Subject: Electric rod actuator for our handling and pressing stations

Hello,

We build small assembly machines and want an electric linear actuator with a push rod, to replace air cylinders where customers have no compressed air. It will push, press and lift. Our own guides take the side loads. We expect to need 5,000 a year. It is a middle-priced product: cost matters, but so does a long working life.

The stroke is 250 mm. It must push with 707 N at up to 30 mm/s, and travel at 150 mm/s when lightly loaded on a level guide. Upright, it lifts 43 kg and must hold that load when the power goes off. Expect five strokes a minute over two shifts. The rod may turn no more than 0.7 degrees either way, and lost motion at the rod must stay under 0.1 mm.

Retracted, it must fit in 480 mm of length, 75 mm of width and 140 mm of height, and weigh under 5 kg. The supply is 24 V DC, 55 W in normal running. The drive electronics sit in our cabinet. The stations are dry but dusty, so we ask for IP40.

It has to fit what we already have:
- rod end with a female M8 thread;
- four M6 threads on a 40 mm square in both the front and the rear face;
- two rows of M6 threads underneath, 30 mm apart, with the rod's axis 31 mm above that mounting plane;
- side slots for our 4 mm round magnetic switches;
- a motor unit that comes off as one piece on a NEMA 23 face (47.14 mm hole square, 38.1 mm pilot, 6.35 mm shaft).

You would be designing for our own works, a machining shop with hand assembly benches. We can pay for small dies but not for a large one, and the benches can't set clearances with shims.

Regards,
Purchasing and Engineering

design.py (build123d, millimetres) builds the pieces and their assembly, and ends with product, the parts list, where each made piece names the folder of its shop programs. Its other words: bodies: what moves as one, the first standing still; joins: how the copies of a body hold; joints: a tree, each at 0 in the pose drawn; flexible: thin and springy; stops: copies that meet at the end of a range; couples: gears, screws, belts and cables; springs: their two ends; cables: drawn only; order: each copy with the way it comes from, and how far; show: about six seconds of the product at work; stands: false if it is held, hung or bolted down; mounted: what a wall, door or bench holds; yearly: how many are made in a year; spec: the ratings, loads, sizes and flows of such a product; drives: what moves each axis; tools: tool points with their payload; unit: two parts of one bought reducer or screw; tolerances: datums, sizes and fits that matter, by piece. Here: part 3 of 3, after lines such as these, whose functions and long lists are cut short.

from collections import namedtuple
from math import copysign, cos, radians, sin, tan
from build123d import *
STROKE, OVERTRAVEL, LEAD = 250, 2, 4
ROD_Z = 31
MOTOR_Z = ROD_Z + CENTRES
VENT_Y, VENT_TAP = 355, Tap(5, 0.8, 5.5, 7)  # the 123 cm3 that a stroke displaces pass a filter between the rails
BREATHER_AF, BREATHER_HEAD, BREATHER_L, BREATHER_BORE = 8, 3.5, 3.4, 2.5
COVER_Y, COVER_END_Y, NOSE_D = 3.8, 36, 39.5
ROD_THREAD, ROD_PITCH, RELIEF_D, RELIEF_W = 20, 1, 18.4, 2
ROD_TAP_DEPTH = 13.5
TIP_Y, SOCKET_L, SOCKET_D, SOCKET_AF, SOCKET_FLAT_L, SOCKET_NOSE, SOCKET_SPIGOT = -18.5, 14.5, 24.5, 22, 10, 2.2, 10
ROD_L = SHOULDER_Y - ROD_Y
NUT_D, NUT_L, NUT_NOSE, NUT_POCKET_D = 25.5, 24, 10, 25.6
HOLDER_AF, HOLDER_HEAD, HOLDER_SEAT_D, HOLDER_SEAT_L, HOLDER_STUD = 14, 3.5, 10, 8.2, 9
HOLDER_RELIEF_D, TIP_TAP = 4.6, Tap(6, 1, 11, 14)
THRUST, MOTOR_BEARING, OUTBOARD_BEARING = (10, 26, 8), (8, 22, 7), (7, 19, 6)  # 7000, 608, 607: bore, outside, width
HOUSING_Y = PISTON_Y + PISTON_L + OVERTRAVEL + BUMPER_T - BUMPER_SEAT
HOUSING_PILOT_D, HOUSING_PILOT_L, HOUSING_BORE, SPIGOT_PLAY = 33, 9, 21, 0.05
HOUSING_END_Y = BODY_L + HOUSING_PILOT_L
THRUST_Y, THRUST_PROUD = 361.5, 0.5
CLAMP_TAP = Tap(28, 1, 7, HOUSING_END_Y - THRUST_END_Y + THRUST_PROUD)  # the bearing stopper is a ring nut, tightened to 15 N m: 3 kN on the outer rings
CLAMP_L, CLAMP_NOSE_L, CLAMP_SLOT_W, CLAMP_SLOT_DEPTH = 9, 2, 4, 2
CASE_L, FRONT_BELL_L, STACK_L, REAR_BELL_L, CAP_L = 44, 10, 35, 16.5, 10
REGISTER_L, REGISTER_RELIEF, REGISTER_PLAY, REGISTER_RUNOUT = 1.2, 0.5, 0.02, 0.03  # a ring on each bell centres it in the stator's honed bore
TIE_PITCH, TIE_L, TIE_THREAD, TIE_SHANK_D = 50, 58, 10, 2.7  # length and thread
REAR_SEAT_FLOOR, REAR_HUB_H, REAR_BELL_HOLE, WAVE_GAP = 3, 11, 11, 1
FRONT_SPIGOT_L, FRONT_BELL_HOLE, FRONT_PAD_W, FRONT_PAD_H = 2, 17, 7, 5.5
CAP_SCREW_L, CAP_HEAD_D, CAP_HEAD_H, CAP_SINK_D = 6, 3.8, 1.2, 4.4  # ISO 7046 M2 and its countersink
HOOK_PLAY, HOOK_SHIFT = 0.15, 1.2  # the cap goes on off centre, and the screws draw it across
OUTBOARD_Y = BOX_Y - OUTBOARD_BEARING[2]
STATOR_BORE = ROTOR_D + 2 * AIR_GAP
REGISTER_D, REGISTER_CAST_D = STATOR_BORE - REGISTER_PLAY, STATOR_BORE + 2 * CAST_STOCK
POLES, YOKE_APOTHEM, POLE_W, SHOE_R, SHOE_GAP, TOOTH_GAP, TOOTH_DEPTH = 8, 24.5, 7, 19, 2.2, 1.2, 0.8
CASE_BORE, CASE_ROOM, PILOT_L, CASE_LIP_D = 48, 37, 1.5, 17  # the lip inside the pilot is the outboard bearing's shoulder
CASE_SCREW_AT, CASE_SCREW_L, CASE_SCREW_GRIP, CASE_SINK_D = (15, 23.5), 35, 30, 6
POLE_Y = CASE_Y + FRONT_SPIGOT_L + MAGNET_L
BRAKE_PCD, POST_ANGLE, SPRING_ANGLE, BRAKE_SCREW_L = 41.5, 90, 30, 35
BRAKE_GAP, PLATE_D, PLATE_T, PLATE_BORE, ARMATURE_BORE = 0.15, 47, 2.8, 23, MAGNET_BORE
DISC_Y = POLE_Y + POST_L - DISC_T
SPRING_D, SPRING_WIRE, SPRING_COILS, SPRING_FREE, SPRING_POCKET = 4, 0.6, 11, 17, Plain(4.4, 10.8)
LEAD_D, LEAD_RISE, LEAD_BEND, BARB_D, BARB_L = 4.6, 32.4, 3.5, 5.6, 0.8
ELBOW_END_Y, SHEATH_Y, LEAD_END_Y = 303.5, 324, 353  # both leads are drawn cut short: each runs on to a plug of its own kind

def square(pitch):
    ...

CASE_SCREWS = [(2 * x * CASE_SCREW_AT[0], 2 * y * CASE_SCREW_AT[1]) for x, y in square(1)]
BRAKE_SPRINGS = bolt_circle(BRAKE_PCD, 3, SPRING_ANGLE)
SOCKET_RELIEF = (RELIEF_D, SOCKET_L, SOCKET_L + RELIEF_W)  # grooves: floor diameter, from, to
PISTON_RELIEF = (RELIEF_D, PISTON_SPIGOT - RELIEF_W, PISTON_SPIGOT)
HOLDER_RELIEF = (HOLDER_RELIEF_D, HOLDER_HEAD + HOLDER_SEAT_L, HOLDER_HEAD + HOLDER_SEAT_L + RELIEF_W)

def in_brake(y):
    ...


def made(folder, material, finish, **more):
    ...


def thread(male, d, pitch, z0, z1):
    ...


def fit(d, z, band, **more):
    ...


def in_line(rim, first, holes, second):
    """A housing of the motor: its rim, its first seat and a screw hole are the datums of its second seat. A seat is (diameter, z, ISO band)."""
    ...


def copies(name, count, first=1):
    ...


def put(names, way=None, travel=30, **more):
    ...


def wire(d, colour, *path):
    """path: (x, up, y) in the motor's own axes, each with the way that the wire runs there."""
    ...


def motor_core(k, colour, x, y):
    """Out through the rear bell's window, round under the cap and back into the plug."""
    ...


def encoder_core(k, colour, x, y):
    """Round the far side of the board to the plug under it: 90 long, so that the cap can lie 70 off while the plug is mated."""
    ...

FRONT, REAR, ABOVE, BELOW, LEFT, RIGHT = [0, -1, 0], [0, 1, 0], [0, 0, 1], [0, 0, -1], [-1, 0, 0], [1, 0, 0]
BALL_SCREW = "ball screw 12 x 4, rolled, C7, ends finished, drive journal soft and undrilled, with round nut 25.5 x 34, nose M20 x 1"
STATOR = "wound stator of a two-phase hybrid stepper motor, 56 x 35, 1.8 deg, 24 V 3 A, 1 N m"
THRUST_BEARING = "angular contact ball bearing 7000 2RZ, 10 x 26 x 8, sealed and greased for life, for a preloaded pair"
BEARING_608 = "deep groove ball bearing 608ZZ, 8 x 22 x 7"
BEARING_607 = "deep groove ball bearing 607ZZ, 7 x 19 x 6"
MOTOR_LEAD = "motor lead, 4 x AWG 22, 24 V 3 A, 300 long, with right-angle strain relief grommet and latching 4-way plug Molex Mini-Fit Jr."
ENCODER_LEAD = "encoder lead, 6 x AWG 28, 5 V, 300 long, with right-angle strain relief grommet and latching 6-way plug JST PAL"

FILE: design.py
BRAKE_COIL = "brake coil on its bobbin, 24 V 5 W, 35 x 23 x 15, with lead 2 x AWG 24, strain relief grommet and latching 2-way plug JST SM"
THREAD_LOCKED = [  # threads that are set with thread locker
    ("Socket-1", "Rod-1"), ("Piston-1", "Rod-1"), ("Nut set screw-1", "Piston-1"), ("Wear ring holder-1", "Ball screw-1"), ("Lock nut-1", "Connecting shaft-1"),
    ("Set screw-1", "Screw pulley-1"), ("Set screw-2", "Screw pulley-1"), ("Set screw-3", "Motor pulley-1"), ("Set screw-4", "Motor pulley-1"),
    ("Bearing stopper-1", "Bearing housing-1"),
]
STATOR_COPIES = ["Motor stator-1", "Coil former-1", *copies("Stator coil", POLES), "Stator terminal board-1"]
BRAKE_COIL_COPIES = ["Brake coil-1", "Brake lead-1", "Brake plug-1"]
MOTOR_CORES = [(-0.7, 0.7), (-0.7, -0.7), (0.7, 0.7), (0.7, -0.7)]  # where the cores leave a lead
ENCODER_CORES = [(0, -1.4), (-1.2, -0.7), (1.2, -0.7), (-1.2, 0.7), (1.2, 0.7), (0, 1.4)]
CORE_COLOURS = ("brown", "red", "orange", "yellow", "black", "blue")
ALUMINIUM, BOX_PAINT, LEAD_FINISH = "aluminium 6061-T6", "#2e2e30 paint", "#e8e8e8 plastic"


def bearing(name, k):
    return [f"{name} bearing inner ring-{k}", f"{name} bearing outer ring-{k}"]


product = {
    "name": "Rod-type electric actuator, frame 32, 250 mm stroke, top motor with brake",
    "yearly": 5000,
    "pieces": {
        "Body": made("body", "aluminium 6063-T6", "anodised aluminium"),
        "Rod cover": made("rod_cover", ALUMINIUM, "anodised aluminium"),
        "Bushing": made("bushing", "phosphor bronze", "bronze"),
        "Bumper": made("bumper", "TPU", "#c8643c plastic"),
        "Rod": made("rod", "stainless steel 304", "chrome", threads=[thread(False, ROD_THREAD, ROD_PITCH, 0, ROD_TAP_DEPTH), thread(False, ROD_THREAD, ROD_PITCH, ROD_L, ROD_L - ROD_TAP_DEPTH)]),

        "Socket": made("socket", "free-cutting steel 11SMnPb30", "nickel", threads=[thread(True, ROD_THREAD, ROD_PITCH, SOCKET_RELIEF[2], SOCKET_L + SOCKET_SPIGOT)]),
        "Piston": made("piston", ALUMINIUM, "aluminium", threads=[thread(True, ROD_THREAD, ROD_PITCH, 0, PISTON_RELIEF[1])]),
        "Rotation stopper": made("rotation_stopper", "acetal (POM)", "white plastic"),
        "Wear ring": made("wear_ring", "acetal (POM)", "white plastic"),
        "Wear ring holder": made("wear_ring_holder", "stainless steel 303", "stainless steel", threads=[thread(True, TIP_TAP.d, TIP_TAP.pitch, HOLDER_RELIEF[2], HOLDER_RELIEF[1] + HOLDER_STUD)]),
        "Connecting shaft": made("connecting_shaft", "free-cutting steel 11SMnPb30", "nickel"),
        "Bearing housing": made("bearing_housing", ALUMINIUM, "aluminium", threads=[thread(False, CLAMP_TAP.d, CLAMP_TAP.pitch, HOUSING_END_Y - HOUSING_Y, HOUSING_END_Y - HOUSING_Y - CLAMP_TAP.depth)]),
        "Bearing stopper": made("bearing_stopper", ALUMINIUM, "aluminium", threads=[thread(True, CLAMP_TAP.d, CLAMP_TAP.pitch, CLAMP_NOSE_L, CLAMP_L)]),
        "Belt box": made("belt_box", "aluminium A380", BOX_PAINT),
        "Belt cover": made("belt_cover", "aluminium A380", BOX_PAINT),
        "Screw pulley": made("screw_pulley", ALUMINIUM, "aluminium"),
        "Motor pulley": made("motor_pulley", ALUMINIUM, "aluminium", set=True),
        "Pulley flange": made("pulley_flange", "aluminium 5052-H32", "aluminium"),
        "Slot plate": made("slot_plate", "steel DC01", "zinc steel"),
        "Brake case": made("brake_case", "aluminium 6063-T6", "anodised aluminium"),
        "Magnet body": made("magnet_body", "sintered steel", "blackened steel"),
        "Armature": made("armature", "steel DC01", "steel"),
        "Brake plate": made("brake_plate", "steel DC01", "steel"),
        "Friction disc": made("friction_disc", "bakelite", "#6b5a2a plastic"),
        "Brake hub": made("brake_hub", "free-cutting steel 11SMnPb30", "blackened steel"),
        "Brake spring": made("brake_spring", "spring steel", "steel"),
        "Motor shaft": made("motor_shaft", "stainless steel 303", "stainless steel"),
        "Front bell": made("front_bell", "aluminium A380", "aluminium"),
        "Rear bell": made("rear_bell", "aluminium A380", "aluminium"),
        "Encoder cap": made("encoder_cap", "PC-ABS", "#c8c8ca plastic"),
        "Encoder board": made("encoder_board", "FR4", "green plastic"),
        "Ball screw": {"bought": BALL_SCREW, "material": "steel", "finish": "steel", "grams": 250, "threads": [thread(False, TIP_TAP.d, TIP_TAP.pitch, 0, TIP_TAP.depth)]},
        "Ball nut": {"bought": BALL_SCREW, "material": "steel", "finish": "steel", "grams": 80, "threads": [thread(True, ROD_THREAD, ROD_PITCH, 0, -NUT_NOSE)]},
        "Thrust bearing inner ring": {"bought": THRUST_BEARING, "material": "steel", "finish": "steel", "grams": 6},
        "Thrust bearing outer ring": {"bought": THRUST_BEARING, "material": "steel", "finish": "steel", "grams": 13},
        "Motor bearing inner ring": {"bought": BEARING_608, "material": "steel", "finish": "steel", "grams": 4},
        "Motor bearing outer ring": {"bought": BEARING_608, "material": "steel", "finish": "steel", "grams": 8},
        "Outboard bearing inner ring": {"bought": BEARING_607, "material": "steel", "finish": "steel", "grams": 2.5},
        "Outboard bearing outer ring": {"bought": BEARING_607, "material": "steel", "finish": "steel", "grams": 5},
        "Motor stator": {"bought": STATOR, "material": "steel", "finish": "#151515 paint", "grams": 390},
        "Coil former": {"bought": STATOR, "material": "PBT-GF30", "finish": "white plastic", "grams": 8},
        "Stator coil": {"bought": STATOR, "material": "copper", "finish": "copper", "grams": 8},
        "Stator terminal board": {"bought": STATOR, "material": "FR4", "finish": "green plastic", "grams": 1},
        "Motor rotor": {"bought": "rotor of a hybrid stepper motor, 35 x 31, two 50-tooth halves and magnet", "material": "steel", "finish": "steel", "grams": 180},
        "Wave spring": {"bought": "wave spring washer for a 22 mm bearing bore, 21.6 x 17 x 0.25, 1.6 high", "material": "spring steel", "finish": "blackened steel", "flexible": True, "grams": 0.3},
        "Brake coil": {"bought": BRAKE_COIL, "material": "copper", "finish": "copper", "grams": 43},
        "Brake lead": {"bought": BRAKE_COIL, "material": "TPE", "finish": LEAD_FINISH, "grams": 1},
        "Brake plug": {"bought": BRAKE_COIL, "material": "PA6", "finish": "black plastic", "grams": 0.7},
        "Belt": {"bought": "toothed belt T5 x 180, 10 wide", "material": "rubber", "finish": "black rubber", "grams": 4},
        "Rod seal": {"bought": "rod scraper (wiper ring) 25 x 31 x 4, NBR", "material": "rubber NBR", "finish": "black rubber", "grams": 1},
        "Retaining ring": {"bought": "retaining ring (circlip) for bores DIN 472 45 x 1.75", "material": "spring steel", "finish": "steel", "flexible": True, "grams": 6},
        "Snap ring": {"bought": "snap ring (circlip) for shafts SW 32 x 1.5", "material": "spring steel", "finish": "blackened steel", "flexible": True, "grams": 2.5},
        "Piston magnet": {"bought": "ring magnet 39 x 32 x 5, bonded ferrite", "material": "ferrite", "finish": "dark grey plastic", "grams": 7},
        "Encoder magnet": {"bought": "disc magnet 6 x 2.5, magnetised across its diameter", "material": "steel", "finish": "nickel", "grams": 0.5},
        "Encoder socket": {"bought": "socket JST SH SM06B-SRSS-TB, 6 ways", "material": "PA6", "finish": "white plastic", "grams": 0.2},
        "Encoder plug": {"bought": "keyed plug JST SHR-06V-S, 6 ways", "material": "PA6", "finish": "white plastic", "grams": 0.1},
        "Breather": {"bought": "breather vent M5, brass with a sintered filter disc", "material": "brass C360", "finish": "brass", "grams": 1.8,
                     "threads": [thread(True, VENT_TAP.d, VENT_TAP.pitch, 0, -BREATHER_L)]},
        "Motor lead grommet": {"bought": MOTOR_LEAD, "material": "TPE", "finish": LEAD_FINISH, "grams": 1},
        "Encoder lead": {"bought": ENCODER_LEAD, "material": "TPE", "finish": LEAD_FINISH, "grams": 2},
        "Motor lead": {"bought": MOTOR_LEAD, "material": "TPE", "finish": LEAD_FINISH, "grams": 1},
        "Motor lead plug": {"bought": "keyed plug JST XHP-4, 4 ways, 3 A", "material": "PA6", "finish": "white plastic", "grams": 0.4},
        "Bearing spacer": {"bought": "spacer ring 10 x 14 x 3, ground", "material": "steel", "finish": "steel", "grams": 2},
        "Hub spacer": {"bought": "spacer ring 7 x 10 x 3, ground", "material": "steel", "finish": "steel", "grams": 0.9},
        "Hub key": {"bought": "parallel key DIN 6885 A 2 x 2 x 8", "material": "steel", "finish": "steel", "grams": 0.2},
        "Warning label": {"bought": "printed aluminium label 48 x 12 x 0.3, self-adhesive: LOAD CAN FALL. Lock guides or prop the load before reaching under it or taking the motor unit off.",
                          "material": "aluminium 5052-H32", "finish": "#f2c200 paint", "grams": 0.5},
        "Brake spacer": {"bought": "precision spacer sleeve 3.2 x 5 x 7, stainless, length ground to 0.01", "material": "stainless steel 303", "finish": "stainless steel", "grams": 0.6},
        "Parallel pin": {"bought": "ISO2338 3x14"},
        "Lock nut": {"bought": "ISO4035 M10x1"},
        "Nut set screw": {"bought": "ISO4026 M4x4"},
        "Set screw": {"bought": "ISO4026 M3x4"},
        "Housing screw": {"bought": "ISO4762 M3x20"},
        "Box screw": {"bought": "ISO4762 M6x25"},
        "Motor screw": {"bought": "ISO4762 M4x12"},
        "Cover screw": {"bought": "ISO7045 M5x12"},
        "Brake screw": {"bought": f"ISO4762 M3x{BRAKE_SCREW_L}"},
        "Case screw": {"bought": f"ISO4762 M3x{CASE_SCREW_L}"},
        "Tie screw": {"bought": f"stepper motor tie screw M3 x {TIE_L}, button head, 2 mm hexagon socket", "material": "steel", "finish": "zinc steel", "grams": 2.9,
                      "threads": [thread(True, 3, 0.5, TIE_THREAD - TIE_L, -TIE_L)]},
        "Board screw": {"bought": "ISO7045 M2.5x6"},
        "Cap screw": {"bought": "countersunk screw ISO 7046 M2 x 6, cross recess", "material": "steel", "finish": "zinc steel", "grams": 0.2,
                      "threads": [thread(True, 2, 0.4, -CAP_HEAD_H, -CAP_SCREW_L)]},
    },
    "bodies": {
        "frame": ["Body-1"],
        "rod": ["Rod-1", "Socket-1", "Piston-1", *copies("Snap ring", 2), "Piston magnet-1", "Rotation stopper-1", "Ball nut-1", "Nut set screw-1"],
        "screw": ["Ball screw-1", "Wear ring holder-1", "Wear ring-1", "Connecting shaft-1", "Parallel pin-1", *copies("Thrust bearing inner ring", 2),
                  "Bearing spacer-1", "Lock nut-1", "Screw pulley-1", *copies("Set screw", 2)],
        "rotor": ["Motor shaft-1", "Motor rotor-1", "Motor bearing inner ring-1", "Outboard bearing inner ring-1", "Hub key-1", "Brake hub-1", "Hub spacer-1", "Friction disc-1",
                  "Motor pulley-1", *copies("Pulley flange", 2), *copies("Set screw", 2, 3), "Encoder magnet-1"],
        "armature": ["Armature-1"],
    },
    "joins": [
        ["Bushing-1", "Rod cover-1", "press"],
        ["Bumper-1", "Rod cover-1", "snap"],
        ["Bumper-2", "Bearing housing-1", "snap"],
        ["Retaining ring-1", "Body-1", "snap"],
        *[[ring, "Piston-1", "snap"] for ring in copies("Snap ring", 2)],
        ["Rotation stopper-1", "Piston-1", "press"],
        *[["Parallel pin-1", name, "press"] for name in ("Connecting shaft-1", "Ball screw-1")],
        ["Wear ring-1", "Wear ring holder-1", "press"],
        *[[ring, "Connecting shaft-1", "press"] for ring in copies("Thrust bearing inner ring", 2)],
        *[[ring, "Motor shaft-1", "press"] for ring in ("Motor bearing inner ring-1", "Outboard bearing inner ring-1", "Motor rotor-1")],
        ["Brake coil-1", "Magnet body-1", "glue"],
        ["Encoder magnet-1", "Motor shaft-1", "glue"],
        ["Warning label-1", "Belt box-1", "glue"],
        *[["Motor pulley-1", ring, "stake"] for ring in copies("Pulley flange", 2)],
        *[[*pair, "glue"] for pair in THREAD_LOCKED],
        ["Encoder socket-1", "Encoder board-1", "solder"],
        ["Encoder plug-1", "Encoder socket-1", "press"],
        ["Motor lead plug-1", "Stator terminal board-1", "press"],
        ["Motor lead grommet-1", "Rear bell-1", "snap"],
        ["Encoder lead-1", "Encoder cap-1", "snap"],
    ],
    "joints": [
        {"name": "stroke", "type": "slide", "on": "frame", "moves": "rod", "at": [0, COVER_END_Y, ROD_Z], "axis": FRONT, "range": [-OVERTRAVEL, STROKE + OVERTRAVEL]},
        {"name": "ball screw", "type": "hinge", "on": "frame", "moves": "screw", "at": [0, THRUST_Y + THRUST[2], ROD_Z], "axis": REAR},
        {"name": "motor rotor", "type": "hinge", "on": "frame", "moves": "rotor", "at": [0, OUTBOARD_Y, MOTOR_Z], "axis": REAR},
        {"name": "brake release", "type": "slide", "on": "frame", "moves": "armature", "at": [0, DISC_Y, MOTOR_Z], "axis": FRONT, "range": [0, BRAKE_GAP]},
    ],
    "stops": [
        {"joint": "stroke", "at": -OVERTRAVEL, "between": ["Piston-1", "Bumper-2"]},
        {"joint": "stroke", "at": STROKE + OVERTRAVEL, "between": ["Piston-1", "Bumper-1"]},
        {"joint": "brake release", "at": 0, "between": ["Armature-1", "Friction disc-1"]},
        {"joint": "brake release", "at": BRAKE_GAP, "between": ["Armature-1", "Magnet body-1"]},
    ],
    "couples": [
        {"follows": "ball screw", "drive": "stroke", "ratio": 360 / LEAD, "between": ["Ball screw-1", "Ball nut-1"], "unit": True},
        {"follows": "motor rotor", "drive": "ball screw", "between": ["Motor pulley-1", "Screw pulley-1"], "belt": "Belt-1"},
    ],
    "springs": [
        {"copy": name, "from": ["frame", list((in_brake(POLE_Y - SPRING_POCKET.depth) * Pos(p)).position)], "to": ["armature", list((in_brake(POLE_Y + BRAKE_GAP) * Pos(p)).position)]}
        for name, p in zip(copies("Brake spring", 3), BRAKE_SPRINGS)
    ],
    # The 1 N m motor is limited to 0.57 N m. Through the belt (95%) and the 4 mm lead (90%) that is 765 N at the nut; scraper, bushing
    # and lugs take 50 N at most, which leaves the rated 707 N at the rod's end. 2250 rpm gives 150 mm/s.
    # The full force is for pushing at up to 30 mm/s, and a stepper's force falls with speed
    "drives": [{"joint": "stroke", "by": ["Motor stator-1", "Motor rotor-1"], "rated": 765, "peak": 765, "speed": 150, "brake": True}],
    "tools": [{"on": "Socket-1", "at": [0, TIP_Y, ROD_Z], "payload_kg": 43}],
    # The controller is a separate box. It holds the drivers and the stop input, which cuts the phases and the brake output.
    # Motor rail: 24 V, 3 A a phase, from the controller's two bridges; 4-way plug (9 A) and motor lead to the header of the stator's terminal board.
    # Brake rail: 24 V, 0.21 A, from the controller's brake output; 2-way plug (3 A) and brake lead to the coil.
    # Encoder rail: 5 V, 0.1 A, from the controller; 6-way plug and encoder lead (5 V, 0 V, A, /A, B, /B) to socket J1 of the encoder board.
    # The three plugs differ in family, pitch and ways, so that none fits another's socket.
    "cables": [
        wire(LEAD_D, "#e8e8e8", ((0, LEAD_RISE, SHEATH_Y), FRONT), ((0, LEAD_RISE, ELBOW_END_Y), FRONT)),
        *[motor_core(k, colour, *at) for k, (colour, at) in enumerate(zip(CORE_COLOURS, MOTOR_CORES))],
        *[encoder_core(k, colour, *at) for k, (colour, at) in enumerate(zip(CORE_COLOURS, ENCODER_CORES))],
    ],
    "order": [
        {"group": "rod cover", "steps": [put("Rod cover-1"), put("Rod seal-1", REAR, 35), put("Bushing-1", REAR), put("Bumper-1", REAR, 10)]},
        {"group": "piston", "steps": [put("Piston-1"), put("Piston magnet-1", FRONT), put("Snap ring-1", FRONT, 20)]},
        {"group": "housing", "steps": [put("Bearing housing-1"), put(bearing("Thrust", 1), REAR), put(bearing("Thrust", 2), REAR), put("Bumper-2", FRONT, 10)]},
        {"group": "drive screw", "steps": [
            put(["Ball screw-1", "Ball nut-1"]), put("Connecting shaft-1", REAR, 15), put("Parallel pin-1", ABOVE, 20), put("@piston", FRONT, 330), put("Nut set screw-1", ABOVE, 10),
            put("Rotation stopper-1", REAR, 90), put("Snap ring-2", REAR, 70),
            {"group": "screw tip", "steps": [put("Wear ring holder-1"), put("Wear ring-1", REAR, 20)]}, put("@screw tip", FRONT, 15),
            put("Rod-1", FRONT, 290), put("Socket-1", FRONT, 15), put("@housing", REAR, 65), put("Bearing spacer-1", REAR), put("Lock nut-1", REAR), put("Bearing stopper-1", REAR),
            put("Screw pulley-1", REAR, 20), put("Set screw-1", ABOVE, 10), put("Set screw-2", LEFT, 10), put("Belt box-1", REAR, 35), put(copies("Housing screw", 4), REAR, 35)]},
        {"group": "magnet", "steps": [put("Magnet body-1"), put(BRAKE_COIL_COPIES, REAR, 55)]},
        {"group": "motor pulley", "steps": [put("Motor pulley-1"), put("Pulley flange-1", FRONT, 10), put("Pulley flange-2", REAR, 10)]},
        {"group": "stator", "steps": [put(STATOR_COPIES)]},
        # The inner ends of both leads carry crimped contacts, which pass the wall's hole bare and are then clicked into their plug.
        {"group": "rear bell", "steps": [put("Rear bell-1"), put(["Motor lead grommet-1", "Motor lead-1"], ABOVE, 10), put("Wave spring-1", REAR, 20)]},
        {"group": "encoder", "steps": [put("Encoder board-1"), put("Encoder socket-1", REAR, 10)]},
        {"group": "cap", "steps": [put("Encoder cap-1"), put("Encoder lead-1", ABOVE, 10)]},
        {"group": "rotor", "steps": [put("Motor shaft-1"), put("Motor rotor-1", FRONT, 60), put(bearing("Motor", 1), FRONT, 15)]},
        # The rotor is magnetised in the finished motor, once both bearings hold it clear of the stator.
        {"group": "motor", "steps": [
            put("@rear bell"), put("@stator", REAR, 25), put("@rotor", REAR, 65), put("Front bell-1", REAR, 80), put(copies("Tie screw", 4), FRONT, 65),
            # Shaft upward: the loose disc finds the hub in plain view, before the plate and its screws load the springs.
            put("@magnet", REAR, 100), put(copies("Brake spring", 3), REAR, 15), put("Armature-1", REAR, 45), put(copies("Brake spacer", 3), REAR, 10),
            put("Hub key-1", ABOVE, 5), put("Brake hub-1", REAR, 40), put("Friction disc-1", REAR, 45), put("Brake plate-1", REAR, 40), put(copies("Brake screw", 3), REAR, 40),
            put("Hub spacer-1", REAR, 35), put(bearing("Outboard", 1), REAR), put("Brake case-1", REAR, 70), put(copies("Case screw", 4), REAR, 55),
            put("Encoder magnet-1", FRONT, 5), put("Motor lead plug-1", FRONT, 10), put("@encoder", FRONT, 10), put(copies("Board screw", 4), FRONT, 10),
            put("Encoder plug-1", BELOW, 5), put("@cap", path=[[-HOOK_SHIFT, 0, 0], [0, -15, 0]]), put(copies("Cap screw", 2), LEFT, 10),
            put("@motor pulley", REAR, 20), put("Set screw-3", ABOVE, 10), put("Set screw-4", LEFT, 10)]},
        put("Body-1"),
        put("Breather-1", BELOW, 10),
        put("@drive screw", REAR, 400),
        put(copies("Box screw", 4), REAR, 40),
        put("@rod cover", FRONT, 60),
        put("Retaining ring-1", FRONT, 30),
        put("@motor", FRONT, 25),
        put(copies("Slot plate", 2), REAR, 20),
        put(copies("Motor screw", 4), REAR, 30),
        put("Belt-1", in_place="wound"),  # an endless belt, slipped over the pulleys while the motor is low in its slots
        put("Belt cover-1", REAR, 15),
        put(copies("Cover screw", 4), REAR, 15),
        put("Warning label-1", ABOVE, 10),
    ],
    # The seats that keep the rotor in the middle of its air gap. The front bell's second set-up is zeroed on the bore that the first one cut.
    "tolerances": {
        "Rear bell": in_line(REAR_BELL_L, (MOTOR_BEARING[1], REAR_HUB_H / 2, "H7"), square(TIE_PITCH), (REGISTER_D, REAR_BELL_L + REGISTER_L / 2, "h7")),
        "Motor stator": {"features": [fit(STATOR_BORE, STACK_L / 2, "H7")]},
        "Front bell": in_line(FRONT_BELL_L, (CASE_BORE - SPIGOT_PLAY, -FRONT_SPIGOT_L / 2, "h7"), square(TIE_PITCH), (REGISTER_D, FRONT_BELL_L + REGISTER_L / 2, "h7")),
        "Brake case": in_line(0, (CASE_BORE, FRONT_SPIGOT_L / 2, "H7"), CASE_SCREWS, (OUTBOARD_BEARING[1], (CASE_ROOM + CASE_L) / 2, "H7")),
    },
    "show": [
        {"move": {"brake release": BRAKE_GAP}, "seconds": 0.3},
        {"move": {"stroke": STROKE - 20}, "seconds": 1.8},
        {"move": {"stroke": STROKE}, "seconds": 1.2, "steady": True},
        {"move": {"stroke": 0}, "seconds": 2.2},
        {"move": {"brake release": 0}, "seconds": 0.3},
    ],
    "stands": False,
    "mounted": ["Body-1"],
    "spec": {
        "size": [65, 428.5, 123.4],  # 60 wide without the brake's plug
        "grams": 4000,
        "volts": 24,
        "watts": 55,
        "ip": 40,
        "mates": [["Socket-1", "M8"], ["Body-1", "holes 40"], ["Belt cover-1", "holes 40"], ["Brake case-1", "NEMA 23"]],
        "loads": [{"on": "Socket-1", "newtons": 707, "way": REAR, "at": [0, TIP_Y, ROD_Z]}],
    },
}
